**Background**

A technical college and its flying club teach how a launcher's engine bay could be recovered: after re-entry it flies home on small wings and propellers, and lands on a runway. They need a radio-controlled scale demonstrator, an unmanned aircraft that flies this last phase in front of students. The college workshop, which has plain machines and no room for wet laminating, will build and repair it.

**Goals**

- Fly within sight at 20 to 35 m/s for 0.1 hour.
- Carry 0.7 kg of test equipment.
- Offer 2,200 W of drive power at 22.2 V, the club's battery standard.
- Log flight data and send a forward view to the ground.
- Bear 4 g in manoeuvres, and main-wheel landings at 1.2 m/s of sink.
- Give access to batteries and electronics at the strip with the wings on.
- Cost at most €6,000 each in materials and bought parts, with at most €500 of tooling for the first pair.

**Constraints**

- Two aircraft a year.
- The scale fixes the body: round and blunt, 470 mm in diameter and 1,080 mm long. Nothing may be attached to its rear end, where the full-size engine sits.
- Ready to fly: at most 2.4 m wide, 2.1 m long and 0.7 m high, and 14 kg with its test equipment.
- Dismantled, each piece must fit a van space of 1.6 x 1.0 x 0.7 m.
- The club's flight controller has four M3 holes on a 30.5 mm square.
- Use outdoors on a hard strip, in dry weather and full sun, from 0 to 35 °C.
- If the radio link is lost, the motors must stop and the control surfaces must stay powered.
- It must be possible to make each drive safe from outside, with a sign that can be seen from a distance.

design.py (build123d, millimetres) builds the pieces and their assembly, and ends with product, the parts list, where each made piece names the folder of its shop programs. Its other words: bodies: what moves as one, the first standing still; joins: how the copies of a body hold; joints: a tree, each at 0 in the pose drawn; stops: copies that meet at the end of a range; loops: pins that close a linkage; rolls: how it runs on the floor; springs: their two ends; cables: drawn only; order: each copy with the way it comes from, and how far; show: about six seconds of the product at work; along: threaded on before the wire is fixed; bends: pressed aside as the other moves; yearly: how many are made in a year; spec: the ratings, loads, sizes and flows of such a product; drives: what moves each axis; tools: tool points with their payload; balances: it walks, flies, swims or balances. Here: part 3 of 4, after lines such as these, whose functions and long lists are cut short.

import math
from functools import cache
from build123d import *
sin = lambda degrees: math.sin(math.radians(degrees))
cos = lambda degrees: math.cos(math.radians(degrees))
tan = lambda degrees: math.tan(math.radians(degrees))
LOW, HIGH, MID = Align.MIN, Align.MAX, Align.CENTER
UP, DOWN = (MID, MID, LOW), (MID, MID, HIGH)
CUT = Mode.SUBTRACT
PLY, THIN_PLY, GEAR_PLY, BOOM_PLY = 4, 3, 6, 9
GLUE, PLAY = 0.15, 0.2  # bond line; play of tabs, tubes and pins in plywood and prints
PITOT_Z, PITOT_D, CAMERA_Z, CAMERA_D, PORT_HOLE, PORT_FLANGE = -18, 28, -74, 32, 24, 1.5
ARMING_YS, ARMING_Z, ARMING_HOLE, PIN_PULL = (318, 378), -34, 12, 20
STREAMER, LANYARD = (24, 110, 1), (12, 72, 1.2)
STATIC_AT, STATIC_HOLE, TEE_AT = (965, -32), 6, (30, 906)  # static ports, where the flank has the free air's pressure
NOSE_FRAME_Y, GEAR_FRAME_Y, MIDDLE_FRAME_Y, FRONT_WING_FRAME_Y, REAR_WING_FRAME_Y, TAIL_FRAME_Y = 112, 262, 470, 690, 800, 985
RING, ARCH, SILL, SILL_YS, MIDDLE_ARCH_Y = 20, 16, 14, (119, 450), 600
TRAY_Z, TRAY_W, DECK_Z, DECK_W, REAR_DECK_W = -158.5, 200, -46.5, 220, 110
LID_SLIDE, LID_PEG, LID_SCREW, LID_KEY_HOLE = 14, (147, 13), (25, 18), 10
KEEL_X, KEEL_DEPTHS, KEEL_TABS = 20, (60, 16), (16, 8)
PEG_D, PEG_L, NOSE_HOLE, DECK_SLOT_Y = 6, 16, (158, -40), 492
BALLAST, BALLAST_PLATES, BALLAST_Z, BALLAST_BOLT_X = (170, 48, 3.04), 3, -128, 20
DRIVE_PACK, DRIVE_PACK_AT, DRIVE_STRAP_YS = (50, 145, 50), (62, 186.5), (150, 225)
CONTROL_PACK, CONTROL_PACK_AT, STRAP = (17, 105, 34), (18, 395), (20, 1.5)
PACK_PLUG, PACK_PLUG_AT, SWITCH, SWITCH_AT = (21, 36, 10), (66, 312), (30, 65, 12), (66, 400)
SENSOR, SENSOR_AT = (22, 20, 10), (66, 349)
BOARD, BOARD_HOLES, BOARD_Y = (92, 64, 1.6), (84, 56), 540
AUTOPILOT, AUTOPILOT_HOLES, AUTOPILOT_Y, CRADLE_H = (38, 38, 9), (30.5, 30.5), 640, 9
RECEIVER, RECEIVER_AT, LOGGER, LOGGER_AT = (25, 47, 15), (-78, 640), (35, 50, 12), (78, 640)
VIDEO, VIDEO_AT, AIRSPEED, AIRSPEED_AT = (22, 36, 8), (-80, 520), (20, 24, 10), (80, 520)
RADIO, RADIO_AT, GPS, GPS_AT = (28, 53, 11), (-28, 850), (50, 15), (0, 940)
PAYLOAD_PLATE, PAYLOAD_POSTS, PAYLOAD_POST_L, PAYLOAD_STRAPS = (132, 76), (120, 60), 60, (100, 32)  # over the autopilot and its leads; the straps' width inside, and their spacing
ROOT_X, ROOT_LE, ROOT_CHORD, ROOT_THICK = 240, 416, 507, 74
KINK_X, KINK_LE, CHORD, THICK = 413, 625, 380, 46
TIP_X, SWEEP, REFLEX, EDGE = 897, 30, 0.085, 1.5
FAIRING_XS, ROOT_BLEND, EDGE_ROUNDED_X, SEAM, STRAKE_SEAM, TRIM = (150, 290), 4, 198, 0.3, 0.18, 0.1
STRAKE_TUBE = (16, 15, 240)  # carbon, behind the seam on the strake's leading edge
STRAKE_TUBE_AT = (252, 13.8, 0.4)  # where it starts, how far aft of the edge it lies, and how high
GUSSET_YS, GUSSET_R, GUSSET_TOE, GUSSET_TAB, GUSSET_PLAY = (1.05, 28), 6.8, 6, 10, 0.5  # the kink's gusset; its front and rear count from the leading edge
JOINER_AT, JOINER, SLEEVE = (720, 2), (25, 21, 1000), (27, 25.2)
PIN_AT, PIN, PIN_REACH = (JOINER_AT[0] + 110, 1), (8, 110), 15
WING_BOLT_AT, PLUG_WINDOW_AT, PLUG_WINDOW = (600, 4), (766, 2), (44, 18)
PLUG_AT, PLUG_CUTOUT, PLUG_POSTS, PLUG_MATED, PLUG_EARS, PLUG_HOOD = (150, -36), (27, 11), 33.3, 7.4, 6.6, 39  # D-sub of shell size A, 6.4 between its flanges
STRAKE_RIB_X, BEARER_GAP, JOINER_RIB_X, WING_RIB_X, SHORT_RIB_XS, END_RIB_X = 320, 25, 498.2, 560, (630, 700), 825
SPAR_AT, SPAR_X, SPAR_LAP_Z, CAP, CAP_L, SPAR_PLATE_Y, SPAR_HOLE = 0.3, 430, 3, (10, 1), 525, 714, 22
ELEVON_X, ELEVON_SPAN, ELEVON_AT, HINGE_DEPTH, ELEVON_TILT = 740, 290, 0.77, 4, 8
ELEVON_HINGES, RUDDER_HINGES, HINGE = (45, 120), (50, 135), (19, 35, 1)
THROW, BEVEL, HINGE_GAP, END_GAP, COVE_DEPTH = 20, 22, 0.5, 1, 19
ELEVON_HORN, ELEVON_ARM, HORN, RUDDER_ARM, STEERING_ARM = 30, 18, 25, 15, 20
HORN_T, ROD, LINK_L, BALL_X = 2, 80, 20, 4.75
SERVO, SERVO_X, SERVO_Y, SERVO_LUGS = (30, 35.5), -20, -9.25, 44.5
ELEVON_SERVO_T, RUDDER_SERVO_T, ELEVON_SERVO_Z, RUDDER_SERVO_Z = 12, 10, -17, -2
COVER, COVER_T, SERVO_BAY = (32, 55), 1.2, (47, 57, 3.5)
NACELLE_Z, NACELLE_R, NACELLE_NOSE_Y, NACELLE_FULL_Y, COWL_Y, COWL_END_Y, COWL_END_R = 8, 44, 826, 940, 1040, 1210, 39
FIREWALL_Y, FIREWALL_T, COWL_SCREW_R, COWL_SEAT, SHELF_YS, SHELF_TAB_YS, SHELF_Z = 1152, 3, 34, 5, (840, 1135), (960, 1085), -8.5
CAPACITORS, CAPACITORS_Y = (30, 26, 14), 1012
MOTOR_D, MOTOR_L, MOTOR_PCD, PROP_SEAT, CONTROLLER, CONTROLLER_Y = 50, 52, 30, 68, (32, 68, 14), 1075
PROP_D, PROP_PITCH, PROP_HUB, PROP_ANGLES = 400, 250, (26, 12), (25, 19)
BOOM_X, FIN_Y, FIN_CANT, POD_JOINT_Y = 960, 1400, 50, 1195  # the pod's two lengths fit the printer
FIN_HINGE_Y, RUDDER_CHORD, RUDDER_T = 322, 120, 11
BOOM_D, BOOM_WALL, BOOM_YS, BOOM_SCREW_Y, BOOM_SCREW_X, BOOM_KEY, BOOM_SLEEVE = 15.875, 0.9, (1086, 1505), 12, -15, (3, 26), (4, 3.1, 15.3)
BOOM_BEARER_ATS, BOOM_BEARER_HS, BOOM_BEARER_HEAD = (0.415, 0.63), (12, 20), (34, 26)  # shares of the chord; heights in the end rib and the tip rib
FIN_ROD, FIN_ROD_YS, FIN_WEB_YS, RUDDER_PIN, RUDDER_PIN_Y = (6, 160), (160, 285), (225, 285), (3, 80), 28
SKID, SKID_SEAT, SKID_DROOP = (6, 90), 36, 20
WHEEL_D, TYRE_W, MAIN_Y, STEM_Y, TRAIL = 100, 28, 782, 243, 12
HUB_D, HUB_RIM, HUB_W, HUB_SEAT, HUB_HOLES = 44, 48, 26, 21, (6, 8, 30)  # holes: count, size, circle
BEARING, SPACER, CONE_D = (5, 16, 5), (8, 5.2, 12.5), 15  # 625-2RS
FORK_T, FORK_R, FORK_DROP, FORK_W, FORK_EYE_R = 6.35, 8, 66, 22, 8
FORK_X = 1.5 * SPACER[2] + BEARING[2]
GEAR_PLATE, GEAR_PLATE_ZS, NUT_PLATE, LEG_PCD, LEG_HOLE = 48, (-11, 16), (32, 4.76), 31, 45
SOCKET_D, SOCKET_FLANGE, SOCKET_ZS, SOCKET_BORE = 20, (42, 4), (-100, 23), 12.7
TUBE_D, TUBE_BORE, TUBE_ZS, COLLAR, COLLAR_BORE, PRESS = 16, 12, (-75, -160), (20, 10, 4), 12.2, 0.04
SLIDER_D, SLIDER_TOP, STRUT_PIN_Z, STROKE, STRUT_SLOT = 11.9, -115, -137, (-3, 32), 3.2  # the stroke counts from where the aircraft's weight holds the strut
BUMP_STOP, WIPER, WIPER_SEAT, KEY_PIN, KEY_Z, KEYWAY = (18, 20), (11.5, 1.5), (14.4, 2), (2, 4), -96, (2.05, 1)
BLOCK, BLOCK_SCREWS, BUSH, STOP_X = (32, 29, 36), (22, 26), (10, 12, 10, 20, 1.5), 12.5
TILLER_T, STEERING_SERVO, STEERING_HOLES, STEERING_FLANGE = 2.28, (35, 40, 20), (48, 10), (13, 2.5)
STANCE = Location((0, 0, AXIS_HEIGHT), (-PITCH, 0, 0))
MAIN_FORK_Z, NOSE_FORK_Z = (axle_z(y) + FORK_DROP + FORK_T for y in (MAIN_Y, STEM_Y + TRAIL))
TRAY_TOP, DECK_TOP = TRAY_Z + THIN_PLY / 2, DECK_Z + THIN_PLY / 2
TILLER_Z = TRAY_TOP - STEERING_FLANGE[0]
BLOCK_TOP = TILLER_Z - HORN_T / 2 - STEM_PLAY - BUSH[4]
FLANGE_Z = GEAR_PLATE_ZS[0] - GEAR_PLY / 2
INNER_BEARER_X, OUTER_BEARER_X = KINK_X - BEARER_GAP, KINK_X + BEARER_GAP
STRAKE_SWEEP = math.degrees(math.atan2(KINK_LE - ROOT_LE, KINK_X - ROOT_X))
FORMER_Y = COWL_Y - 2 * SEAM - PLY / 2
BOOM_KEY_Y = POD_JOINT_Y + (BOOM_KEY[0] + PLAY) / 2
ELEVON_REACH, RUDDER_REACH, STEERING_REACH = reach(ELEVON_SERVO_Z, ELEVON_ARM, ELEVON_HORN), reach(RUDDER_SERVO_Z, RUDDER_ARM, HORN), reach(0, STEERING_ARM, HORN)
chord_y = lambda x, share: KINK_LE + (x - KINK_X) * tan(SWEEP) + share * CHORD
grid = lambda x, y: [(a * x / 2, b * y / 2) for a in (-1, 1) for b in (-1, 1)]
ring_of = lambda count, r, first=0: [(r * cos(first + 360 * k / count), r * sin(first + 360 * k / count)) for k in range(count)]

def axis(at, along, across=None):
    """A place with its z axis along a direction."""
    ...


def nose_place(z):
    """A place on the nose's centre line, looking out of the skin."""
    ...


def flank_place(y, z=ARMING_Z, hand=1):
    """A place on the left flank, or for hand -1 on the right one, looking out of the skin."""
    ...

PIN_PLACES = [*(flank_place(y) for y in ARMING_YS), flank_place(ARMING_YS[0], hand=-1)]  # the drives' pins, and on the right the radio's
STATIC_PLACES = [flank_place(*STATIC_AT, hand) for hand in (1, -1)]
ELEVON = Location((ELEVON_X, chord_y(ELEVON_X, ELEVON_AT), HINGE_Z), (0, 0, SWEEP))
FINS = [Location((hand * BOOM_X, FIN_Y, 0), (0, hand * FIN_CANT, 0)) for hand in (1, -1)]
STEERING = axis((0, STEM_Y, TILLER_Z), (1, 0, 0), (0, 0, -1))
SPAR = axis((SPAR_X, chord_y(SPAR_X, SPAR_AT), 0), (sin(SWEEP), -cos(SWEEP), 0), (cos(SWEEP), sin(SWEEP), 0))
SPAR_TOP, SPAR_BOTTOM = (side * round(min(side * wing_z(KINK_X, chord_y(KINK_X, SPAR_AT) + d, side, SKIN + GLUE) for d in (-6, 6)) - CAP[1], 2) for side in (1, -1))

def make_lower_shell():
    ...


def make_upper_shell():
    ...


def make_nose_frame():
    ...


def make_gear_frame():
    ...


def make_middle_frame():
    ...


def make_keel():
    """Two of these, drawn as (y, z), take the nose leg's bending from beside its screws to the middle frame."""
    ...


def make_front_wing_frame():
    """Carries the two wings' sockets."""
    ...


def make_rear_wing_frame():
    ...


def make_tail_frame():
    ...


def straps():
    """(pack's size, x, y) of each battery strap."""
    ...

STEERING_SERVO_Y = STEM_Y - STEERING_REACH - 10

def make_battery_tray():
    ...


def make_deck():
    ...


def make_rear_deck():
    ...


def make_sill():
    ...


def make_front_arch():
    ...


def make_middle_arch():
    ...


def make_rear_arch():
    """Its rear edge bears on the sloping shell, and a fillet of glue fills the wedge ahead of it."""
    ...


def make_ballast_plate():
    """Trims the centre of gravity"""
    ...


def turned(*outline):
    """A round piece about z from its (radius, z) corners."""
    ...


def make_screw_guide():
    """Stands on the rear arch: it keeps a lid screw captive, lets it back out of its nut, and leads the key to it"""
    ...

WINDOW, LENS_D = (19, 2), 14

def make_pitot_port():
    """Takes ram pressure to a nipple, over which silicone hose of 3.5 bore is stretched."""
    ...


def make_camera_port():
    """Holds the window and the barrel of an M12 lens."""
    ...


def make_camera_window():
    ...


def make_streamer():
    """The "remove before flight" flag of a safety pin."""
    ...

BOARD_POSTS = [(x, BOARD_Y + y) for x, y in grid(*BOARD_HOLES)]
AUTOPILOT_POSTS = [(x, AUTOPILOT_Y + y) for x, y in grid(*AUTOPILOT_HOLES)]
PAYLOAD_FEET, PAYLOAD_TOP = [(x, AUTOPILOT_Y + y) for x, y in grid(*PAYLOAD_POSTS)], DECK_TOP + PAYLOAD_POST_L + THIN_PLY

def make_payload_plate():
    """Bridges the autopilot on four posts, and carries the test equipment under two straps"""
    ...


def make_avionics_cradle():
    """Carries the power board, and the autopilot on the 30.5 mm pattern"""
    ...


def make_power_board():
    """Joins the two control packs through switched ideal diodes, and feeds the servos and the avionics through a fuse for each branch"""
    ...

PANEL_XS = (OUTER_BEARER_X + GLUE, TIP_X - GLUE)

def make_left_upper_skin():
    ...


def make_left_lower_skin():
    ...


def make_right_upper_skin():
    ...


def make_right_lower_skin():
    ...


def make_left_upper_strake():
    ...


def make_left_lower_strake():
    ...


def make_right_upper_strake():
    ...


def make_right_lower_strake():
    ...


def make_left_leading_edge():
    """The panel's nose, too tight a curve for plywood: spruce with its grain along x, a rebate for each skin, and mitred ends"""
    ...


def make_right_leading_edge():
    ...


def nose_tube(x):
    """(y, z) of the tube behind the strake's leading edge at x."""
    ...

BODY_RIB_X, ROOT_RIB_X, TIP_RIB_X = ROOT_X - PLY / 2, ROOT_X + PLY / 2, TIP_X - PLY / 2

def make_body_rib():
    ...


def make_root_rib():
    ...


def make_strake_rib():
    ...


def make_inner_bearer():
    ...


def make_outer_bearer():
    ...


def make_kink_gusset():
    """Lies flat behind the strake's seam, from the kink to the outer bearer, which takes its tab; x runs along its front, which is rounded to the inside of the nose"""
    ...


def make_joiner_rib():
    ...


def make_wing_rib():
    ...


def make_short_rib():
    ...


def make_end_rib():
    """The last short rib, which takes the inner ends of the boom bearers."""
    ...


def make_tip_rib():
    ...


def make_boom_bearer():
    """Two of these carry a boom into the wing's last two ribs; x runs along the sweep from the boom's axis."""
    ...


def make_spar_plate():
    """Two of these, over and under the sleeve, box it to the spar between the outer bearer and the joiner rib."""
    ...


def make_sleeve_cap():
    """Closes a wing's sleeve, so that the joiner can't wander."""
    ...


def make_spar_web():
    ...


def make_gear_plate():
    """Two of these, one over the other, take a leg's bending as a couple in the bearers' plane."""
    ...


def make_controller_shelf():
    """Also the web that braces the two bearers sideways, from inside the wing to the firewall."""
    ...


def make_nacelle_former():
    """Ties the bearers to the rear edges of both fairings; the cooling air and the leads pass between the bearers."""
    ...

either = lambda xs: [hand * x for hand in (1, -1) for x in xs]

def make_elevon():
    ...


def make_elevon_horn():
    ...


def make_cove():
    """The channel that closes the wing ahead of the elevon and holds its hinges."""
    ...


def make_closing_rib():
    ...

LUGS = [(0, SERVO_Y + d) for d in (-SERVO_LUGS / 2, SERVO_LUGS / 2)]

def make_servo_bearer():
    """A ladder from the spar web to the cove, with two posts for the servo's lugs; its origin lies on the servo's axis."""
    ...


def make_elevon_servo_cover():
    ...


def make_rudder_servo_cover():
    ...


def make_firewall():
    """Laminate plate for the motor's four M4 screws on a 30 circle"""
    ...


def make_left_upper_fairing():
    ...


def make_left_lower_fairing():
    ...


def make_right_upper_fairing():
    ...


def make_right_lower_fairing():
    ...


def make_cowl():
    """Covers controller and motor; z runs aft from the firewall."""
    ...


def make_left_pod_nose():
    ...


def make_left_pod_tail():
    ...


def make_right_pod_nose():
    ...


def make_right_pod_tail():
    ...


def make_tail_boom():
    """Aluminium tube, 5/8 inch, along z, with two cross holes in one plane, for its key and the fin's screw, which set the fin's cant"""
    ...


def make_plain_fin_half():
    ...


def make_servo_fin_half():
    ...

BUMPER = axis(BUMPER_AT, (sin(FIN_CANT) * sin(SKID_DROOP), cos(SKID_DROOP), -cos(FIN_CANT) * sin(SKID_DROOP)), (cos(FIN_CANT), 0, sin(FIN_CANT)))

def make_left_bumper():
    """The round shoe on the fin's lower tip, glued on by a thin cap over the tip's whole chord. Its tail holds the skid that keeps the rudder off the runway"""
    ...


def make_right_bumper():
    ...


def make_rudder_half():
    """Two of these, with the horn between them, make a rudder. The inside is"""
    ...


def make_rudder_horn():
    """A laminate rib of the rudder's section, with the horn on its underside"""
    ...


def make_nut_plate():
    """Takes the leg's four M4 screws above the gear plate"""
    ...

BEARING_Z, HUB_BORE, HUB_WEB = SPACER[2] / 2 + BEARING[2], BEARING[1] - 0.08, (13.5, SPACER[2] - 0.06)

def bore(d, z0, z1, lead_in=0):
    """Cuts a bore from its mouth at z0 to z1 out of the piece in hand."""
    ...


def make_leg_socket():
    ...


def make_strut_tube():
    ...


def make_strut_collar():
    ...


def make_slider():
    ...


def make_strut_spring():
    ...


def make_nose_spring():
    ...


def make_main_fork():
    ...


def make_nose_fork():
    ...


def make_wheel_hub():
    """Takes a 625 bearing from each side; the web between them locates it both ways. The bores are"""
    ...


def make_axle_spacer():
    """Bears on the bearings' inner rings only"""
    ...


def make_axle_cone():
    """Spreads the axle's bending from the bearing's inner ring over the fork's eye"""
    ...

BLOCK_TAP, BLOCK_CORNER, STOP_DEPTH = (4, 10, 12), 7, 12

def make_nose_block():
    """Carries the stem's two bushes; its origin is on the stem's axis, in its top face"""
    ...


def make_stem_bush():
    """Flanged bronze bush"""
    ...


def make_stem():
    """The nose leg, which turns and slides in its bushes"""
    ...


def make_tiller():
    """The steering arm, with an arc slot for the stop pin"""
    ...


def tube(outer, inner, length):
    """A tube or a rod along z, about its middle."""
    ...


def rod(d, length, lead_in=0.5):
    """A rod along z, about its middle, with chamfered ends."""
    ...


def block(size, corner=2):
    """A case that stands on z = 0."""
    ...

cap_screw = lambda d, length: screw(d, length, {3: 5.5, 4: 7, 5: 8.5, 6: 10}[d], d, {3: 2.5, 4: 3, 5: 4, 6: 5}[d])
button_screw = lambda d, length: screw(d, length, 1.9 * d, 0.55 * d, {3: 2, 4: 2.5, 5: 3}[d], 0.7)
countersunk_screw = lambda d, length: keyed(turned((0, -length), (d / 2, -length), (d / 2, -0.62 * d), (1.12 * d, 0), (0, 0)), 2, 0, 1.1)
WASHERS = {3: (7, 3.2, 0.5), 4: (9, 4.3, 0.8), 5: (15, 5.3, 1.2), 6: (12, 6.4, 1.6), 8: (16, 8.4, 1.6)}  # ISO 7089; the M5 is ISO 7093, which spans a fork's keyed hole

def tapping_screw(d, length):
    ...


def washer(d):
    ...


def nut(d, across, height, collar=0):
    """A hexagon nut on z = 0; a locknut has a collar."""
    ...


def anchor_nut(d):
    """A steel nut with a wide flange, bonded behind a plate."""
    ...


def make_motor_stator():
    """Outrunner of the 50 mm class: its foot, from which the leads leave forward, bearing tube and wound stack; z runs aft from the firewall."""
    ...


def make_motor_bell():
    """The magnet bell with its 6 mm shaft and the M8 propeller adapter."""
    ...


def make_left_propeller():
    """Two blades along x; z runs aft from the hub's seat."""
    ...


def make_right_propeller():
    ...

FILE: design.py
def make_controller():
    """The motor's speed controller, with its finned heat sink."""
    with BuildPart() as p:
        add(block(CONTROLLER))
        with Locations(*((x, 0, CONTROLLER[2]) for x in range(-10, 11, 5))):
            Box(2.5, CONTROLLER[1] - 16, 6, mode=CUT)
    return p.part


def flat_servo(thick):
    """A wing servo with two flat lugs; its origin is where the arm crosses the output axis, x."""
    with BuildPart() as p:
        with Locations((SERVO_X, SERVO_Y, 0)):
            Box(*SERVO, thick)
            Box(8, SERVO_LUGS + 7, 2)
        with Locations((SERVO_X, 0, 0)), Locations(*LUGS):
            Cylinder(2.4 / 2, 2, mode=CUT)
        Cylinder(3.03, 26, rotation=(0, 90, 0), mode=CUT)
    return p.part


def make_steering_servo():
    """A standard servo, 40 x 20 x 35, with the same origin."""
    with BuildPart() as p:
        with Locations((-5, -10, 0)):
            Box(*STEERING_SERVO, align=(HIGH, MID, MID))
        with Locations((-STEERING_FLANGE[0], -10, 0)):
            Box(STEERING_FLANGE[1], STEERING_HOLES[0] + 8, STEERING_SERVO[2], align=(HIGH, MID, MID))
            with Locations(*((0, y, z) for y, z in grid(*STEERING_HOLES))):
                Cylinder(3.4 / 2, 10, rotation=(0, 90, 0), mode=CUT)
        Cylinder(3.03, 26, rotation=(0, 90, 0), mode=CUT)
    return p.part


def servo_output(arm, saver=False):
    """A servo's output shaft, with the aluminium arm on its 25-tooth spline, or on a sprung servo saver."""
    with BuildPart() as p:
        with BuildSketch(Plane.YZ):
            Circle(4.2)
            with Locations((0, -arm / 2)):
                SlotCenterToCenter(arm, 5.6, rotation=90)
            with Locations((0, -arm)):
                Circle(2.1 / 2, mode=CUT)
        extrude(amount=HORN_T / 2, both=True)
        Cylinder(3, 12.9, rotation=(0, 90, 0), align=DOWN)
        if saver:
            Cylinder(7.5, 4.6, rotation=(0, 90, 0), align=DOWN)
    return p.part


def make_ball_stud():
    """The ball of a ball link on its M2 stud; z = 0 is the face of the horn."""
    ball = BALL_X - HORN_T / 2
    with BuildPart() as p:
        with BuildSketch(Plane.XZ):
            with BuildLine():
                arc = ThreePointArc((1.44, ball - 1.92), (2.4, ball), (1.44, ball + 1.92))
                Polyline(arc @ 1, (0, ball + 1.92), (0, -4.6), (1, -4.6), (1, 0), (2.2, 0), (2.2, 1.2), (1.44, 1.2), arc @ 0)
            make_face()
        revolve(axis=Axis.Z)
    return p.part


def make_ball_link():
    """The nylon eye of a ball link, about its ball, with an M3 shank along x."""
    with BuildPart() as p:
        Cylinder(3.8, 3)
        with Locations((3, 0, 0)):
            Cylinder(2.4, LINK_L - 3, rotation=(0, 90, 0), align=UP)
        with Locations((LINK_L - 10, 0, 0)):
            Cylinder(3 / 2, 10, rotation=(0, 90, 0), align=UP, mode=CUT)
        Sphere(2.43, mode=CUT)
    return p.part

def hinge_leaf(way):
    """A leaf of a flat nylon hinge; the fixed one has the outer knuckles and the 1.2 mm pin."""
    width, length, thick = HINGE
    with BuildPart() as p:
        Box(width, length / 2, thick, align=(MID, LOW if way > 0 else HIGH, MID))
        Cylinder(1.4, width, rotation=(0, 90, 0))
        for x, size in [(0, 8.2)] if way < 0 else [(8.95, 10), (-8.95, 10)]:
            with Locations((x, 0, 0)):
                Cylinder(1.7, size, rotation=(0, 90, 0), mode=CUT)
        Cylinder(0.6 if way < 0 else 0.63, width, rotation=(0, 90, 0), mode=Mode.ADD if way < 0 else CUT)
    return p.part


def make_tyre():
    """Its bore is 3% under the hub, and is stretched on."""
    r, half, seat = WHEEL_D / 2, TYRE_W / 2, HUB_SEAT / 2
    with BuildPart() as p:
        with BuildSketch(Plane.XZ):
            with BuildLine():
                tread = ThreePointArc((r - half, -half), (r, 0), (r - half, half))
                wall = [(HUB_RIM / 2 + 3, half - 1), (HUB_RIM / 2 + 0.2, seat), (0.97 * HUB_D / 2, seat)]
                Polyline(tread @ 1, *wall, *((x, -z) for x, z in wall[::-1]), tread @ 0)
            make_face()
        revolve(axis=Axis.Z)
    return p.part


def bearing_ring(inner, outer):
    return turned((inner / 2, 0), (outer / 2, 0), (outer / 2, BEARING[2]), (inner / 2, BEARING[2]))


JACK_POSTS = [(hand * PLUG_POSTS / 2, 0) for hand in (1, -1)]


def make_root_socket():
    """A D-sub 7W2, with two power and five signal contacts, on its two jack posts; z runs aft from the frame."""
    with BuildPart() as p:
        Box(39.1, 12.5, 1, align=UP)
        Box(26, 10, PLY, align=DOWN)
        Box(19, 6, 9, align=DOWN)
        with BuildSketch():
            RectangleRounded(24.6, 7.8, 2)
        extrude(amount=7)
        with BuildSketch(), Locations(*JACK_POSTS):
            RegularPolygon(4.8 / 2, 6, major_radius=False, rotation=30)
        extrude(amount=PLUG_MATED)
        with Locations(*JACK_POSTS):
            Cylinder(3 / 2, 8, align=DOWN)
            bore(3, PLUG_MATED, PLUG_MATED - 5)
    return p.part


def make_root_plug():
    """Its mate in a hood, on the wing's leads; z runs aft from the face of its flange."""
    with BuildPart() as p:
        add(block((39.1, 15, PLUG_EARS), 3))
        add(block((26.6, 15, PLUG_HOOD), 3))
        with BuildSketch():
            RectangleRounded(26.6, 9.6, 2.8)
            RectangleRounded(24.8, 8, 2, mode=CUT)
        extrude(amount=-6)
        with Locations(*JACK_POSTS):
            bore(3.2, PLUG_EARS, 0)
    return p.part


def make_rudder_connector():
    """A servo's plug, mated with the socket in its round bush; z runs aft from the boom's end."""
    with BuildPart() as p:
        Cylinder((BOOM_D - PLAY) / 2 - BOOM_WALL, 12, align=DOWN)
        Box(8, 2.7, 8, align=UP)
    return p.part


def make_static_port():
    """A flush button with a nipple; z looks out of the skin."""
    r = STATIC_HOLE / 2 - 0.05
    return turned((0.6, -12), (2, -12), (2, -4), (r, -4), (r, 0), (7, 0), (6, 0.6), (0.6, 0.6))


def make_hose_tee():
    """Lies on z = 0, with its stem toward -y."""
    with BuildPart() as p:
        Box(8, 8, 8, align=UP)
        with Locations((0, 0, 4)):
            Cylinder(2, 24, rotation=(0, 90, 0))
            Cylinder(2, 12, rotation=(90, 0, 0), align=UP)
    return p.part


def make_wiper():
    with BuildPart() as p:
        Torus(sum(WIPER) / 2, WIPER[1] / 2)
    return p.part


def dowel(d, length):
    """A pin that stands on z = 0."""
    return turned((0, 0), (0.4 * d, 0), (d / 2, 0.1 * d), (d / 2, length - 0.1 * d), (0.4 * d, length), (0, length))


def make_pin_switch():
    """The panel socket of a safety pin; z looks out of the skin."""
    r = ARMING_HOLE / 2 - 0.05
    return turned((0, -18), (r, -18), (r, 0), (8, 0), (8, 2), (2, 2), (2, -14), (0, -14))


PIN_EYE_Z = 13


def make_safety_pin():
    with BuildPart() as p:
        add(turned((0, -13), (1.5, -13), (1.97, -12), (1.97, 2), (5.5, 2), (5.5, 8), (0, 8)))
        with BuildSketch(Plane.YZ):
            with Locations((0, PIN_EYE_Z - 3)):
                SlotCenterToCenter(6, 8, rotation=90)
            with Locations((0, PIN_EYE_Z)):
                Circle(1.6, mode=CUT)
        extrude(amount=1.2, both=True)
    return p.part


def make_lanyard():
    """A wire loop that hangs from its origin, in the plane x = 0."""
    width, length, wire = LANYARD
    with BuildPart() as p:
        with BuildSketch(Plane.YZ, mode=Mode.PRIVATE) as loop:
            SlotOverall(length, width, rotation=90, align=(HIGH, MID))
        with BuildSketch(Plane((0, width / 2, -length / 2))):
            Circle(wire / 2)
        sweep(path=loop.sketch.wire())
    return p.part


def make_camera():
    """A board camera of 19 mm behind the barrel of its M12 lens; z looks out of the skin."""
    with BuildPart() as p:
        with Locations((0, 0, -12)):
            Box(19, 19, 16, align=DOWN)
            Cylinder(LENS_D / 2 - 0.05, 10, align=UP)
    return p.part


def strap(pack):
    """A hook-and-loop strap round a pack and the tray; z = 0 is the tray's top."""
    with BuildPart() as p:
        with BuildSketch(Plane.XZ):
            with Locations((0, (pack[2] - THIN_PLY) / 2)):
                RectangleRounded(pack[0] + 2 * STRAP[1], pack[2] + THIN_PLY + 2 * STRAP[1], STRAP[1])
                Rectangle(pack[0], pack[2] + THIN_PLY, mode=CUT)
        extrude(amount=STRAP[0] / 2, both=True)
    return p.part


def make_autopilot():
    with BuildPart() as p:
        add(block((*AUTOPILOT[:2], BOARD[2]), 3))
        Box(AUTOPILOT[0], 22, AUTOPILOT[2], align=UP)
        Box(22, AUTOPILOT[1], AUTOPILOT[2], align=UP)
        with Locations(*grid(*AUTOPILOT_HOLES)):
            Cylinder(3.2 / 2, 10, mode=CUT)
    return p.part


def radio(size, *antennas):
    """A radio's case with upright antennas, each (x, y, length)."""
    with BuildPart() as p:
        add(block(size))
        for x, y, length in antennas:
            with Locations((x, y, size[2])):
                Cylinder(2, length, align=UP)
    return p.part


# ---------------------------------------------------------------- Places

SIDES = (("left", 1), ("right", -1))


def put(place, hand=1, plane="x"):
    """A place of the aircraft's frame, on the floor; for hand -1 its mirror image, for a piece that is symmetric along its own x, y or z."""
    if hand < 0:
        frame, flip = Plane(place), lambda v: Vector(-v.X, v.Y, v.Z)
        place = axis(flip(frame.origin), flip(frame.z_dir) * (-1 if plane == "z" else 1), flip(frame.x_dir) * (-1 if plane == "x" else 1))
    return STANCE * place


def pair(*places, plane="x"):
    """The places on the left, then their mirror images."""
    return [put(place, hand, plane) for hand in (1, -1) for place in places]


def spot(point, frame=Location(), hand=1):
    """A point of a frame, on the floor."""
    return list(put(frame * Pos(*point), hand).position)


def way(direction, frame=Location(), hand=1):
    return [round(b - a, 6) for a, b in zip(spot((0, 0, 0), frame, hand), spot(direction, frame, hand))]


X, Y, Z = Vector(1, 0, 0), Vector(0, 1, 0), Vector(0, 0, 1)
station = lambda y: axis((0, y, 0), -Y, X)  # of a frame
rib = lambda x, aft=0: axis((x, aft, 0), X, Y)
on_tray = lambda at, hand=1: Pos(hand * at[0], at[1], TRAY_TOP)
on_deck = lambda at: Pos(*at, DECK_TOP)
turned_over = Rot(180, 0, 0)
MOTORS = [axis((hand * KINK_X, FIREWALL_Y, NACELLE_Z), Y, X) for _, hand in SIDES]
LEG = Pos(KINK_X, MAIN_Y, 0)
STEM = Pos(0, STEM_Y, NOSE_FORK_Z)
FORKS = [Pos(KINK_X, MAIN_Y, MAIN_FORK_Z) * Rot(0, 0, 180), Pos(-KINK_X, MAIN_Y, MAIN_FORK_Z), STEM]
WHEELS = [place * axis((0, trail, -FORK_T - FORK_DROP), -X) for place, trail in zip(FORKS, (0, 0, TRAIL))]
RUDDERS = [place * Pos(0, FIN_HINGE_Y, 0) for place in FINS]
CAP_X = CAP_L / 2 - 2
BOOM_BEARERS = [Pos(Vector(BOOM_X, chord_y(BOOM_X, share)) - SPAR.position) * SPAR for share in BOOM_BEARER_ATS]
ROOT_SOCKET = axis((PLUG_AT[0], FRONT_WING_FRAME_Y + PLY / 2, PLUG_AT[1]), Y, X)
LEGS = [put(LEG, hand) for _, hand in SIDES]
STRAKE_TUBES = pair(axis((STRAKE_TUBE_AT[0], *nose_tube(STRAKE_TUBE_AT[0])), (cos(STRAKE_SWEEP), sin(STRAKE_SWEEP), 0)) * Pos(0, 0, STRAKE_TUBE[2] / 2))
LEADING_EDGES = pair(Location((PANEL_XS[0], chord_y(PANEL_XS[0], 0), 0), (0, 0, SWEEP)))


# Each linkage: its frame and hand, the servo's axis, the lengths of arm and horn, and the horn's thickness
LINKAGES = {
    **{f"{side} elevon": (ELEVON, hand, Vector(0, -ELEVON_REACH, ELEVON_SERVO_Z), ELEVON_ARM, ELEVON_HORN, HORN_T) for side, hand in SIDES},
    **{f"{side} rudder": (frame, 1, Vector(0, -RUDDER_REACH, RUDDER_SERVO_Z), RUDDER_ARM, HORN, HORN_T) for (side, _), frame in zip(SIDES, RUDDERS)},
    "steering": (STEERING, 1, Vector(0, -STEERING_REACH, 0), STEERING_ARM, HORN, TILLER_T),
}
ROD_START = LINK_L - 9


def linkage_places(what):
    """The places of the ball studs, nuts, eyes, jam nuts or rods of all linkages: at the arm, then at the horn."""
    out = []
    for frame, hand, servo, arm, horn, thick in LINKAGES.values():
        tip, eye = servo - Z * arm, -Z * horn
        run = (eye - tip).normalized()
        places = {
            "stud": [axis(end + X * HORN_T / 2, X) for end in (tip, eye)],
            "nut": [axis(end + X * (HORN_T / 2 - t), -X, Y) for end, t in ((tip, HORN_T), (eye, thick))],
            "eye": [axis(tip + X * BALL_X, X, run), axis(eye + X * BALL_X, X, -run)],
            "jam nut": [axis(end + X * BALL_X + run * sign * LINK_L, run * sign, X) for end, sign in ((tip, 1), (eye, -1))],
            "rod": [axis(eye + X * BALL_X - run * ROD_START, run)],
        }[what]
        out += [put(frame * place, hand, "y") for place in places]
    return out


def at_servos(kind, *places, plane="x"):
    """Places in the frames of the servos of one kind."""
    return [put(frame * Pos(servo) * place, hand, plane) for name, (frame, hand, servo, *_) in LINKAGES.items() if kind in name for place in places]


def lug_screws(kind, thick):
    return at_servos(kind, *(Pos(SERVO_X, y, 2.2 - thick / 2 - PLAY - COVER_T) * turned_over for _, y in LUGS))


HINGE_PLACES = pair(*(ELEVON * Location((x, 0, 0), (-ELEVON_TILT, 0, 0)) for x in either(ELEVON_HINGES))) + [put(frame * Pos(x, 0, 0)) for frame in RUDDERS for x in either(RUDDER_HINGES)]
in_wheels = lambda *places: [put(wheel * place) for wheel in WHEELS for place in places]
in_motors = lambda *places: [put(motor * place) for motor in MOTORS for place in places]
in_fins = lambda *places: [put(frame * place) for frame in FINS for place in places]
BEARING_PLACES = in_wheels(Pos(0, 0, -BEARING_Z), Pos(0, 0, BEARING_Z - BEARING[2]))
EYES = [put(flank_place(y) * Pos(0, 0, PIN_EYE_Z)).position - Z * 0.75 for y in ARMING_YS]
EYELETS = [axis(eye - Z * (LANYARD[1] + 1.3), -Y, X) for eye in EYES]
BLOCK_SCREW_PLACES = [axis((x, GEAR_FRAME_Y + PLY / 2, BLOCK_TOP - BLOCK[2] / 2 + z), Y) for x, z in grid(*BLOCK_SCREWS)]
LID_SCREW_PLACE = axis((LID_SCREW[0], TAIL_FRAME_Y + 1.5 * PLY, LID_SCREW[1]), Y)
BALLAST_BOLT_PLACE = axis((BALLAST_BOLT_X, NOSE_FRAME_Y + PLY / 2, BALLAST_Z), Y)
WING_BOLT_PLACE = axis((ROOT_X - PLY, *WING_BOLT_AT), -X)
STEERING_SCREWS = [Pos(x, STEERING_SERVO_Y + y, 0) for x, y in grid(*STEERING_HOLES[::-1])]
PAYLOAD_SCREW_PLACES = [Pos(*at, DECK_TOP - THIN_PLY) * turned_over for at in PAYLOAD_FEET] + [Pos(*at, PAYLOAD_TOP) for at in PAYLOAD_FEET]  # under the deck, then on the plate
over = lambda d: Pos(0, 0, WASHERS[d][2])  # on top of a washer
WING_SLEEVE_L = JOINER_RIB_X + PLY / 2 - ROOT_X

if __name__ == "__main__":
    sill, short_rib, closing_rib, ballast_plate, streamer = make_sill(), make_short_rib(), make_closing_rib(), make_ballast_plate(), make_streamer()
    copies = lambda piece, places: [place * piece for place in places]
    assembly = Compound(children=[
        # Body
        STANCE * make_lower_shell(),  # Lower shell-1
        STANCE * make_upper_shell(),  # Upper shell-1
        put(station(NOSE_FRAME_Y)) * make_nose_frame(),  # Nose frame-1
        put(station(GEAR_FRAME_Y)) * make_gear_frame(),  # Gear frame-1
        put(station(MIDDLE_FRAME_Y)) * make_middle_frame(),  # Middle frame-1
        put(station(FRONT_WING_FRAME_Y)) * make_front_wing_frame(),  # Front wing frame-1
        put(station(REAR_WING_FRAME_Y)) * make_rear_wing_frame(),  # Rear wing frame-1
        put(station(TAIL_FRAME_Y)) * make_tail_frame(),  # Tail frame-1
        put(Pos(0, 0, TRAY_Z)) * make_battery_tray(),  # Battery tray-1
        *copies(make_keel(), pair(rib(KEEL_X), plane="z")),  # Keel
        put(Pos(0, 0, DECK_Z)) * make_deck(),  # Deck-1
        put(Pos(0, 0, DECK_Z)) * make_rear_deck(),  # Rear deck-1
        *copies(make_body_rib(), pair(rib(BODY_RIB_X), plane="z")),  # Body rib
        *copies(sill, pair(Pos(0, 0, -THIN_PLY / 2), Pos(0, 0, THIN_PLY / 2), plane="z")),  # Sill
        put(station(NOSE_FRAME_Y + PLY)) * make_front_arch(),  # Front arch-1
        put(station(MIDDLE_ARCH_Y)) * make_middle_arch(),  # Middle arch-1
        put(station(TAIL_FRAME_Y + PLY)) * make_rear_arch(),  # Rear arch-1
        *copies(rod(PEG_D, PEG_L, 1), pair(axis((LID_PEG[0], NOSE_FRAME_Y + 1.5 * PLY - PEG_L / 2, LID_PEG[1]), Y))),  # Peg
        *copies(cap_screw(4, 16), pair(LID_SCREW_PLACE * over(4))),  # Lid screw
        *copies(make_screw_guide(), pair(LID_SCREW_PLACE)),  # Screw guide
        *copies(anchor_nut(4), pair(LID_SCREW_PLACE * Pos(0, 0, -2 * PLY) * turned_over)),  # Lid nut
        *copies(washer(4), pair(LID_SCREW_PLACE) + [put(place) for place in BLOCK_SCREW_PLACES]),  # Washer M4
        *copies(ballast_plate, [put(Pos(0, 0, BALLAST_Z) * station(NOSE_FRAME_Y - PLY / 2 - (k + 0.5) * BALLAST[2])) for k in range(BALLAST_PLATES)]),  # Ballast plate
        *copies(cap_screw(5, 25), pair(BALLAST_BOLT_PLACE * over(5))),  # Ballast bolt
        put(nose_place(PITOT_Z)) * make_pitot_port(),  # Pitot port-1
        put(nose_place(CAMERA_Z)) * make_camera_port(),  # Camera port-1
        put(nose_place(CAMERA_Z) * Pos(0, 0, PORT_FLANGE - WINDOW[1] / 2 - 0.5)) * make_camera_window(),  # Camera window-1
        put(nose_place(CAMERA_Z)) * make_camera(),  # Camera-1
        *copies(make_static_port(), [put(place) for place in STATIC_PLACES]),  # Static port
        put(on_deck(TEE_AT)) * make_hose_tee(),  # Hose tee-1
        *copies(make_pin_switch(), [put(place) for place in PIN_PLACES]),  # Pin switch
        *copies(make_safety_pin(), [put(place) for place in PIN_PLACES]),  # Safety pin
        *copies(make_lanyard(), [Pos(eye) for eye in EYES]),  # Lanyard
        *copies(streamer, EYELETS),  # Streamer
        *copies(turned((2, -0.8), (4, -0.8), (4, -0.4), (2.5, -0.4), (2.5, 0.4), (4, 0.4), (4, 0.8), (2, 0.8)), EYELETS),  # Eyelet
        # Equipment
        *copies(block(DRIVE_PACK, 3), pair(on_tray(DRIVE_PACK_AT))),  # Drive pack
        *copies(block(CONTROL_PACK), pair(on_tray(CONTROL_PACK_AT))),  # Control pack
        *copies(strap(DRIVE_PACK), [put(on_tray((x, y))) for pack, x, y in straps() if pack == DRIVE_PACK]),  # Long strap
        *copies(strap(CONTROL_PACK), [put(on_tray((x, y))) for pack, x, y in straps() if pack == CONTROL_PACK]),  # Short strap
        *copies(block(PACK_PLUG), pair(on_tray(PACK_PLUG_AT))),  # Pack plug
        *copies(block(SENSOR), pair(on_tray(SENSOR_AT))),  # Power sensor
        *copies(block(SWITCH), pair(on_tray(SWITCH_AT))),  # Safety switch
        put(on_deck((0, 0))) * make_avionics_cradle(),  # Avionics cradle-1
        put(Pos(0, BOARD_Y, DECK_TOP + CRADLE_H)) * make_power_board(),  # Power board-1
        put(Pos(0, AUTOPILOT_Y, DECK_TOP + CRADLE_H)) * make_autopilot(),  # Autopilot-1
        *copies(tapping_screw(2.9, 9.5), [put(Pos(*at, DECK_TOP + CRADLE_H + BOARD[2])) for at in BOARD_POSTS + AUTOPILOT_POSTS]),  # Board screw
        put(on_deck(RECEIVER_AT)) * radio(RECEIVER, (-7, 18, 60), (7, 18, 60)),  # Receiver-1
        put(on_deck(LOGGER_AT)) * block(LOGGER),  # Logger-1
        put(on_deck(VIDEO_AT)) * radio(VIDEO, (0, -12, 70)),  # Video transmitter-1
        put(on_deck(AIRSPEED_AT)) * block(AIRSPEED),  # Airspeed sensor-1
        put(on_deck(RADIO_AT)) * radio(RADIO, (0, 20, 105)),  # Telemetry radio-1
        put(on_deck(GPS_AT)) * turned((0, 0), (GPS[0] / 2, 0), (GPS[0] / 2, 10), (20, GPS[1]), (0, GPS[1])),  # Satellite receiver-1
        put(Pos(0, AUTOPILOT_Y, PAYLOAD_TOP - THIN_PLY / 2)) * make_payload_plate(),  # Payload plate-1
        *copies(nut(3, 5.5, PAYLOAD_POST_L), [put(on_deck(at)) for at in PAYLOAD_FEET]),  # Payload post
        *copies(button_screw(3, 8), [put(place * over(3)) for place in PAYLOAD_SCREW_PLACES]),  # Payload screw
        *copies(strap((PAYLOAD_STRAPS[0], 0, 0)), [put(Pos(0, AUTOPILOT_Y + side * PAYLOAD_STRAPS[1] / 2, PAYLOAD_TOP)) for side in (1, -1)]),  # Payload strap
        # Wing joint
        put(axis((0, *JOINER_AT), X)) * tube(*SLEEVE, 2 * ROOT_X),  # Body sleeve-1
        put(axis((0, *JOINER_AT), X)) * tube(*JOINER),  # Joiner-1
        *copies(tube(*SLEEVE, WING_SLEEVE_L), pair(axis((ROOT_X + WING_SLEEVE_L / 2, *JOINER_AT), X))),  # Wing sleeve
        *copies(make_sleeve_cap(), pair(axis((JOINER_RIB_X + (PLY + THIN_PLY) / 2, *JOINER_AT), X))),  # Sleeve cap
        *copies(rod(*PIN, 1), pair(axis((ROOT_X - PIN_REACH + PIN[1] / 2, *PIN_AT), X))),  # Incidence pin
        *copies(cap_screw(6, 20), pair(WING_BOLT_PLACE * over(6))),  # Wing bolt
        *copies(washer(6), pair(WING_BOLT_PLACE)),  # Washer M6
        *copies(anchor_nut(6), pair(WING_BOLT_PLACE * Pos(0, 0, -2 * PLY) * turned_over)),  # Wing nut
        *copies(make_root_socket(), pair(ROOT_SOCKET)),  # Root socket
        *copies(nut(3, 5.5, 2.4), pair(*(ROOT_SOCKET * Pos(*at, -PLY) * turned_over for at in JACK_POSTS))),  # Jack post nut
        *copies(make_root_plug(), pair(ROOT_SOCKET * Pos(0, 0, PLUG_MATED))),  # Root plug
        *copies(turned((0, -PLUG_EARS - 4), (1.5, -PLUG_EARS - 4), (1.5, 0), (2.75, 0), (2.75, 36), (0, 36)), pair(*(ROOT_SOCKET * Pos(*at, PLUG_MATED + PLUG_EARS) for at in JACK_POSTS))),  # Jackscrew
        # Wings
        STANCE * make_left_upper_skin(),  # Left upper skin-1
        STANCE * make_left_lower_skin(),  # Left lower skin-1
        STANCE * make_right_upper_skin(),  # Right upper skin-1
        STANCE * make_right_lower_skin(),  # Right lower skin-1
        STANCE * make_left_upper_strake(),  # Left upper strake-1
        STANCE * make_left_lower_strake(),  # Left lower strake-1
        STANCE * make_right_upper_strake(),  # Right upper strake-1
        STANCE * make_right_lower_strake(),  # Right lower strake-1
        *copies(tube(*STRAKE_TUBE), STRAKE_TUBES),  # Strake tube
        *copies(make_kink_gusset(), pair(Location((KINK_X, KINK_LE + GUSSET_YS[0]), SWEEP), plane="z")),  # Kink gusset
        LEADING_EDGES[0] * make_left_leading_edge(),  # Left leading edge-1
        LEADING_EDGES[1] * make_right_leading_edge(),  # Right leading edge-1
        *copies(make_root_rib(), pair(rib(ROOT_RIB_X), plane="z")),  # Root rib
        *copies(make_strake_rib(), pair(rib(STRAKE_RIB_X), plane="z")),  # Strake rib
        *copies(make_inner_bearer(), pair(rib(INNER_BEARER_X), plane="z")),  # Inner bearer
        *copies(make_outer_bearer(), pair(rib(OUTER_BEARER_X), plane="z")),  # Outer bearer
        *copies(make_joiner_rib(), pair(rib(JOINER_RIB_X), plane="z")),  # Joiner rib
        *copies(make_wing_rib(), pair(rib(WING_RIB_X), plane="z")),  # Wing rib
        *copies(short_rib, pair(*(rib(x, (x - SHORT_RIB_XS[0]) * tan(SWEEP)) for x in SHORT_RIB_XS), plane="z")),  # Short rib
        *copies(make_end_rib(), pair(rib(END_RIB_X), plane="z")),  # End rib
        *copies(make_tip_rib(), pair(rib(TIP_RIB_X), plane="z")),  # Tip rib
        *copies(make_spar_web(), pair(SPAR, plane="z")),  # Spar web
        *copies(block((CAP_L, CAP[1], CAP[0]), 0.1), pair(*(SPAR * Pos(CAP_X, z, -CAP[0] / 2) for z in (SPAR_TOP + CAP[1] / 2, SPAR_BOTTOM - CAP[1] / 2)))),  # Spar cap
        *copies(make_spar_plate(), pair(*(Pos(0, 0, JOINER_AT[1] + side * (SLEEVE[0] + THIN_PLY + GLUE) / 2) for side in (1, -1)), plane="z")),  # Spar plate
        *copies(make_boom_bearer(), pair(*BOOM_BEARERS, plane="z")),  # Boom bearer
        *copies(make_cove(), pair(ELEVON)),  # Cove
        *copies(closing_rib, pair(*(ELEVON * rib(x) for x in either([ELEVON_SPAN / 2 + END_GAP + THIN_PLY / 2])), plane="z")),  # Closing rib
        # Elevons and links
        *copies(make_elevon(), pair(ELEVON)),  # Elevon
        *copies(make_elevon_horn(), pair(ELEVON * rib(0), plane="z")),  # Elevon horn
        *copies(hinge_leaf(-1), HINGE_PLACES),  # Fixed leaf
        *copies(hinge_leaf(1), HINGE_PLACES),  # Moving leaf
        *copies(make_servo_bearer(), at_servos("elevon", Pos(SERVO_X, 0, 0))),  # Servo bearer
        *copies(flat_servo(ELEVON_SERVO_T), at_servos("elevon", Pos(), plane="z")),  # Elevon servo
        *copies(servo_output(ELEVON_ARM), at_servos("elevon", Pos(), plane="y")),  # Elevon servo arm
        *copies(make_elevon_servo_cover(), at_servos("elevon", Pos(SERVO_X, 0, 0))),  # Elevon servo cover
        *copies(tapping_screw(2.2, 13), lug_screws("elevon", ELEVON_SERVO_T)),  # Elevon servo screw
        *copies(make_ball_stud(), linkage_places("stud")),  # Ball stud
        *copies(make_ball_link(), linkage_places("eye")),  # Ball link
        *copies(nut(2, 4, 1.6), linkage_places("nut")),  # Stud nut
        *copies(nut(3, 5.5, 2.4), linkage_places("jam nut")),  # Jam nut
        *copies(turned((0, 0), (1.5, 0), (1.5, 2 * ROD_START - ROD), (0, 2 * ROD_START - ROD)), linkage_places("rod")),  # Pushrod
        # Drives
        *copies(make_controller_shelf(), pair(Pos(KINK_X, 0, SHELF_Z))),  # Controller shelf
        *copies(make_nacelle_former(), pair(Pos(KINK_X, 0, NACELLE_Z) * station(FORMER_Y))),  # Nacelle former
        *copies(block(CAPACITORS, 4), pair(Pos(KINK_X, CAPACITORS_Y, SHELF_Z + THIN_PLY / 2))),  # Capacitor pack
        *copies(make_controller(), pair(Pos(KINK_X, CONTROLLER_Y, SHELF_Z + THIN_PLY / 2))),  # Speed controller
        *copies(make_firewall(), in_motors(Pos(0, 0, -FIREWALL_T / 2))),  # Firewall
        *copies(make_motor_stator(), in_motors(Pos())),  # Motor stator
        *copies(make_motor_bell(), in_motors(Pos())),  # Motor bell
        *copies(cap_screw(4, 8), in_motors(*(Pos(*at, -FIREWALL_T) * turned_over for at in ring_of(4, MOTOR_PCD / 2, 45)))),  # Motor screw
        put(MOTORS[0] * Pos(0, 0, PROP_SEAT) * Rot(0, 0, PROP_ANGLES[0])) * make_left_propeller(),  # Left propeller-1
        put(MOTORS[1] * Pos(0, 0, PROP_SEAT) * Rot(0, 0, PROP_ANGLES[1])) * make_right_propeller(),  # Right propeller-1
        *copies(washer(8), in_motors(Pos(0, 0, PROP_SEAT + PROP_HUB[1]))),  # Washer M8
        *copies(nut(8, 13, 6.8, 2.4), in_motors(Pos(0, 0, PROP_SEAT + PROP_HUB[1]) * over(8))),  # Propeller nut
        STANCE * make_left_upper_fairing(),  # Left upper fairing-1
        STANCE * make_left_lower_fairing(),  # Left lower fairing-1
        STANCE * make_right_upper_fairing(),  # Right upper fairing-1
        STANCE * make_right_lower_fairing(),  # Right lower fairing-1
        *copies(make_cowl(), in_motors(Pos())),  # Cowl
        *copies(countersunk_screw(3, 16), in_motors(*(Pos(*at, COWL_SEAT) for at in ring_of(4, COWL_SCREW_R)))),  # Cowl screw
        *copies(anchor_nut(3), in_motors(*(Pos(*at, -FIREWALL_T) * turned_over for at in ring_of(4, COWL_SCREW_R)))),  # Cowl nut
        # Tip pods and fins
        STANCE * make_left_pod_nose(),  # Left pod nose-1

        STANCE * make_left_pod_tail(),  # Left pod tail-1
        STANCE * make_right_pod_nose(),  # Right pod nose-1
        STANCE * make_right_pod_tail(),  # Right pod tail-1
        *copies(make_tail_boom(), in_fins(axis((0, BOOM_YS[0] - FIN_Y, 0), Y, X))),  # Tail boom
        *copies(rod(*BOOM_KEY, 0.3), in_fins(axis((0, BOOM_KEY_Y - FIN_Y, 0), X))),  # Boom key
        *copies(tube(*BOOM_SLEEVE), in_fins(axis((0, BOOM_SCREW_Y, 0), X))),  # Boom sleeve
        *copies(make_rudder_connector(), in_fins(axis((0, BOOM_YS[1] - FIN_Y, 0), Y, X))),  # Rudder connector
        *copies(make_plain_fin_half(), in_fins(Pos())),  # Plain fin half
        *copies(make_servo_fin_half(), in_fins(Pos())),  # Servo fin half
        *copies(rod(*FIN_ROD), in_fins(*(axis((0, y, 0), X) for y in FIN_ROD_YS))),  # Fin rod
        *copies(tapping_screw(2.9, 32), in_fins(axis((BOOM_SCREW_X, BOOM_SCREW_Y, 0), -X))),  # Fin screw
        put(FINS[0] * BUMPER) * make_left_bumper(),  # Left bumper-1
        put(FINS[0] * BUMPER, -1) * make_right_bumper(),  # Right bumper-1
        *copies(rod(*SKID, 1), pair(FINS[0] * BUMPER * Pos(0, 0, SKID[1] / 2))),  # Skid
        *copies(make_rudder_half(), in_fins(*(Pos(0, FIN_HINGE_Y, 0) * Rot(0, a, 0) for a in (0, 180)))),  # Rudder half
        *copies(make_rudder_horn(), in_fins(rib(0, FIN_HINGE_Y))),  # Rudder horn
        *copies(rod(*RUDDER_PIN, 0.3), in_fins(axis((0, FIN_HINGE_Y + RUDDER_PIN_Y, 0), X))),  # Rudder pin
        *copies(flat_servo(RUDDER_SERVO_T), at_servos("rudder", Pos())),  # Rudder servo
        *copies(servo_output(RUDDER_ARM), at_servos("rudder", Pos())),  # Rudder servo arm
        *copies(make_rudder_servo_cover(), at_servos("rudder", Pos(SERVO_X, 0, 0))),  # Rudder servo cover
        *copies(tapping_screw(2.2, 9.5), lug_screws("rudder", RUDDER_SERVO_T)),  # Rudder servo screw
        # Main legs
        *copies(make_gear_plate(), pair(*(LEG * Pos(0, 0, z) for z in GEAR_PLATE_ZS))),  # Gear plate
        *copies(make_nut_plate(), pair(LEG * Pos(0, 0, FLANGE_Z + GEAR_PLY + NUT_PLATE[1] / 2))),  # Nut plate
        *copies(make_leg_socket(), pair(LEG)),  # Leg socket
        *copies(button_screw(4, 16), pair(*(LEG * Pos(*at, FLANGE_Z - SOCKET_FLANGE[1]) * turned_over for at in ring_of(4, LEG_PCD / 2, 45)))),  # Leg screw
        *copies(make_strut_tube(), pair(LEG)),  # Strut tube
        *copies(dowel(*KEY_PIN), [leg * axis((KEYWAY[1] - TRIM - TUBE_D / 2, 0, KEY_Z), -X) for leg in LEGS]),  # Key pin
        *copies(make_strut_collar(), pair(LEG * Pos(0, 0, TUBE_ZS[1]))),  # Strut collar
        *copies(make_wiper(), pair(LEG * Pos(0, 0, TUBE_ZS[1] - WIPER_SEAT[1] / 2))),  # Wiper
        *copies(tube(BUMP_STOP[0], SLIDER_D - PLAY, BUMP_STOP[1]), pair(LEG * Pos(0, 0, MAIN_FORK_Z + BUMP_STOP[1] / 2))),  # Bump stop
        *copies(make_strut_spring(), pair(LEG * Pos(0, 0, SLIDER_TOP))),  # Strut spring
        *copies(make_slider(), pair(LEG * Pos(0, 0, MAIN_FORK_Z))),  # Slider
        *copies(dowel(3, TUBE_D), pair(LEG * axis((-TUBE_D / 2, 0, STRUT_PIN_Z), X))),  # Stop pin
        *copies(make_main_fork(), [put(place) for place in FORKS[:2]]),  # Main fork
        # Nose leg
        put(Pos(0, STEM_Y, BLOCK_TOP)) * make_nose_block(),  # Nose block-1
        *copies(cap_screw(4, 12), [put(place * over(4)) for place in BLOCK_SCREW_PLACES]),  # Block screw
        *copies(make_stem_bush(), [put(Pos(0, STEM_Y, BLOCK_TOP)), put(Pos(0, STEM_Y, BLOCK_TOP - BLOCK[2]) * turned_over)]),  # Stem bush
        put(Pos(STOP_X, STEM_Y, BLOCK_TOP - STOP_DEPTH)) * dowel(3, 2 * STOP_DEPTH),  # Steering stop-1
        put(STEM) * make_stem(),  # Stem-1
        put(STEM) * make_nose_spring(),  # Nose spring-1
        put(Pos(0, STEM_Y, TILLER_Z + (TILLER_T - HORN_T) / 2)) * make_tiller(),  # Tiller-1
        *copies(washer(3), [put(Pos(0, STEM_Y, TILLER_Z + TILLER_T - HORN_T / 2))] + [put(place) for place in PAYLOAD_SCREW_PLACES]),  # Washer M3
        put(Pos(0, STEM_Y, TILLER_Z + TILLER_T - HORN_T / 2) * over(3)) * button_screw(3, 6),  # Tiller screw-1
        put(STEM) * make_nose_fork(),  # Nose fork-1
        *copies(make_steering_servo(), at_servos("steering", Pos())),  # Steering servo
        *copies(servo_output(STEERING_ARM, saver=True), at_servos("steering", Pos())),  # Steering servo arm
        *copies(cap_screw(3, 10), [put(place * Pos(0, 0, TRAY_TOP + STEERING_FLANGE[1])) for place in STEERING_SCREWS]),  # Steering servo screw
        *copies(nut(3, 5.5, 2.4), [put(place * Pos(0, 0, TRAY_TOP - THIN_PLY) * turned_over) for place in STEERING_SCREWS]),  # Steering servo nut
        # Forks' screws and wheels
        *copies(washer(5), [put(place * Pos(0, 0, -FORK_T) * turned_over) for place in FORKS] + pair(BALLAST_BOLT_PLACE)),  # Washer M5
        *copies(button_screw(5, 12), [put(place * Pos(0, 0, -FORK_T) * turned_over * over(5)) for place in FORKS]),  # Fork screw
        *copies(make_wheel_hub(), in_wheels(Pos())),  # Wheel hub
        *copies(make_tyre(), in_wheels(Pos())),  # Tyre
        *copies(bearing_ring(BEARING[0], 8.5), BEARING_PLACES),  # Bearing inner
        *copies(bearing_ring(9.2, BEARING[1]), BEARING_PLACES),  # Bearing outer
        *copies(make_axle_spacer(), in_wheels(Pos(0, 0, -SPACER[2] / 2))),  # Axle spacer
        *copies(make_axle_cone(), in_wheels(Pos(0, 0, -FORK_X))),  # Axle cone
        *copies(cap_screw(5, 50), in_wheels(Pos(0, 0, BEARING_Z))),  # Axle bolt
        *copies(nut(5, 8, 4.7, 1.5), in_wheels(Pos(0, 0, -FORK_X - FORK_T) * turned_over) + pair(BALLAST_BOLT_PLACE * Pos(0, 0, -PLY - BALLAST_PLATES * BALLAST[2]) * turned_over)),  # Locknut M5
    ])


# ---------------------------------------------------------------- The product

WHITE, RED = "#f2f2ee paint", "#d8281c paint"
MADE = {
    ("ABS", WHITE): ["Lower shell", "Upper shell", "Left upper strake", "Left lower strake", "Right upper strake", "Right lower strake"],
    ("plywood", WHITE): ["Left upper skin", "Left lower skin", "Right upper skin", "Right lower skin"],
    ("spruce", WHITE): ["Left leading edge", "Right leading edge"],
    ("plywood", "plywood"): ["Nose frame", "Gear frame", "Middle frame", "Front wing frame", "Rear wing frame", "Tail frame", "Battery tray", "Deck", "Rear deck", "Body rib", "Sill",
                             "Front arch", "Middle arch", "Rear arch", "Root rib", "Strake rib", "Inner bearer", "Outer bearer", "Joiner rib", "Wing rib", "Short rib", "Tip rib",
                             "Closing rib", "Spar web", "Sleeve cap", "Gear plate", "Controller shelf", "Keel", "End rib", "Spar plate", "Boom bearer", "Nacelle former", "Payload plate"],
    ("ASA", WHITE): ["Elevon", "Left upper fairing", "Left lower fairing", "Right upper fairing", "Right lower fairing", "Cowl", "Plain fin half", "Servo fin half", "Rudder half",
                     "Left bumper", "Right bumper"],
    ("ASA", RED): ["Left pod nose", "Left pod tail", "Right pod nose", "Right pod tail"],
    ("ASA", "white plastic"): ["Cove", "Servo bearer", "Elevon servo cover", "Rudder servo cover", "Avionics cradle", "Kink gusset"],
    ("ABS", "white plastic"): ["Screw guide"],
    ("phenolic laminate", "#d6d8b8 plastic"): ["Firewall", "Elevon horn", "Rudder horn"],
    ("aluminium 6061-T6", "black anodised"): ["Pitot port", "Camera port", "Leg socket", "Strut collar", "Nose block"],
    ("aluminium 6061-T6", "aluminium"): ["Strut tube", "Nut plate", "Tail boom"],
    ("aluminium 7075-T6", "aluminium"): ["Slider", "Axle spacer", "Axle cone"],
    ("aluminium 5052-H32", "aluminium"): ["Main fork"],
    ("aluminium 5052-H32", "black anodised"): ["Nose fork"],
    ("alloy steel 42CrMo4", "blackened steel"): ["Stem"],  # bar bought quenched and tempered, yield 900 MPa
    ("stainless steel 304", "stainless steel"): ["Tiller", "Ballast plate"],
    ("phosphor bronze", "bronze"): ["Stem bush"],
    ("spring steel", "steel"): ["Strut spring", "Nose spring"],
    ("PA6", "black plastic"): ["Wheel hub"],  # rod conditioned to the air's moisture before it is turned
    ("acrylic", "clear"): ["Camera window"],
    ("fabric", "#8e1c1c fabric"): ["Streamer"],
    ("FR4", "green"): ["Power board"],
}
STANDARD = {
    "Lid screw": "ISO4762 M4x16", "Ballast bolt": "ISO4762 M5x25", "Wing bolt": "ISO4762 M6x20", "Motor screw": "ISO4762 M4x8", "Cowl screw": "ISO10642 M3x16",
    "Block screw": "ISO4762 M4x12", "Steering servo screw": "ISO4762 M3x10", "Axle bolt": "ISO4762 M5x50", "Leg screw": "ISO7380 M4x16", "Fork screw": "ISO7380 M5x12",
    "Tiller screw": "ISO7380 M3x6", "Payload screw": "ISO7380 M3x8", "Board screw": "TAPPING 2.9x9.5", "Fin screw": "TAPPING 2.9x32", "Elevon servo screw": "TAPPING 2.2x13", "Rudder servo screw": "TAPPING 2.2x9.5",
    "Stud nut": "ISO4032 M2", "Jam nut": "ISO4032 M3", "Steering servo nut": "ISO4032 M3", "Locknut M5": "ISO7040 M5", "Propeller nut": "ISO7040 M8", "Stop pin": "ISO2338 3x16",
    "Steering stop": "ISO2338 3x24", "Key pin": "ISO2338 2x4", "Wiper": "ORING 11.5x1.5", "Jack post nut": "ISO4032 M3",
    "Pushrod": f"ROD M3x{ROD - 2 * ROD_START}", "Bearing inner": "BEARING 625", "Bearing outer": "BEARING 625", **{f"Washer M{d}": f"ISO7089 M{d}" for d in WASHERS if d != 5},
}
COARSE = {2: 0.4, 3: 0.5, 4: 0.7, 5: 0.8, 6: 1, 8: 1.25}


def thread(d, start, end, male=False):
    return {"male": male, "d": d, "pitch": COARSE[d], "from": list(start), "to": list(end)}


def bought(name, grams, finish="black plastic", material="ABS", threads=()):
    return {"bought": name, "grams": grams, "finish": finish, "material": material, **({"threads": list(threads)} if threads else {})}


carbon = lambda name, grams: bought(name, grams, "#1c1c1e plastic", "carbon fibre")
anchor = lambda d, grams: bought(f"self-locking bonding anchor nut M{d}", grams, "zinc steel", "steel", [thread(d, (0, 0, 0), (0, 0, 1.4 * d))])
MOTOR = "brushless outrunner motor 5052, 360 rpm/V, 22.2 V 1100 W, 60 A for a minute, with M8 propeller adapter"
SERVOS = {"Elevon": "wing servo 12 x 30 x 35, 7.4 V, 2.2 N m, with arm and plug-in lead", "Rudder": "wing servo 10 x 30 x 35.5, 7.4 V, 1.1 N m, with arm and plug-in lead", "Steering": "standard servo 40 x 20 x 35, 7.4 V, 2.3 N m, with servo-saver arm"}
PIN_SWITCH = "two-pole safety pin panel switch 12 mm, with its detented pin"
UNITS = {
    "Peg": carbon("carbon rod 6 x 16", 0.7), "Incidence pin": carbon("carbon rod 8 x 110", 8.5), "Fin rod": carbon("carbon rod 6 x 160", 7), "Rudder pin": carbon("carbon rod 3 x 80", 0.9),
    "Strake tube": carbon("carbon tube 16 x 15 x 240", 9), "Boom key": carbon("carbon rod 3 x 26", 0.3), "Skid": carbon("carbon rod 6 x 90", 4),
    "Boom sleeve": bought("brass tube 4 x 3.1 x 15.3", 0.7, "brass", "brass"), "Rudder connector": bought("locking three-pole servo connector pair, the socket potted in a bush 13.9 x 12", 3),
    "Bump stop": bought("microcellular polyurethane bump stop 18 x 11.7 x 20", 2, "#d8d2b8 rubber", "foam"),
    "Static port": bought("flush static pressure port 6 mm, with nipple", 1, "white plastic", "PA6"), "Hose tee": bought("hose tee 4 mm", 1, "white plastic", "PA6"),
    "Joiner": carbon("carbon tube 25 x 21 x 1000", 224), "Spar cap": carbon(f"carbon strip 10 x 1 x {CAP_L}", 8),
    "Body sleeve": bought("phenolic wing-tube sleeve 27 x 25.2 x 480", 48, "#8a5a34 plastic", "phenolic laminate"),
    "Wing sleeve": bought("phenolic wing-tube sleeve 27 x 25.2 x 260", 26, "#8a5a34 plastic", "phenolic laminate"),
    "Lid nut": anchor(4, 1.6), "Wing nut": anchor(6, 4.5), "Cowl nut": anchor(3, 0.8),
    "Motor stator": bought(MOTOR, 175, "#3a3a3c aluminium", "aluminium", [thread(4, (*at, 0), (*at, 7)) for at in ring_of(4, MOTOR_PCD / 2, 45)]),
    "Motor bell": bought(MOTOR, 125, "black anodised", "aluminium", [thread(8, (0, 0, PROP_SEAT + 26), (0, 0, PROP_SEAT + 6), True)]),
    "Left propeller": carbon("carbon propeller 400 x 250, clockwise seen from ahead", 42), "Right propeller": carbon("carbon propeller 400 x 250, anticlockwise seen from ahead", 42),
    "Speed controller": bought("brushless speed controller 22.2 V 80 A", 70, "#30425c plastic"),
    "Capacitor pack": bought("low-ESR capacitor pack 3 x 680 uF 35 V, for long battery leads", 18, "#30425c plastic"),
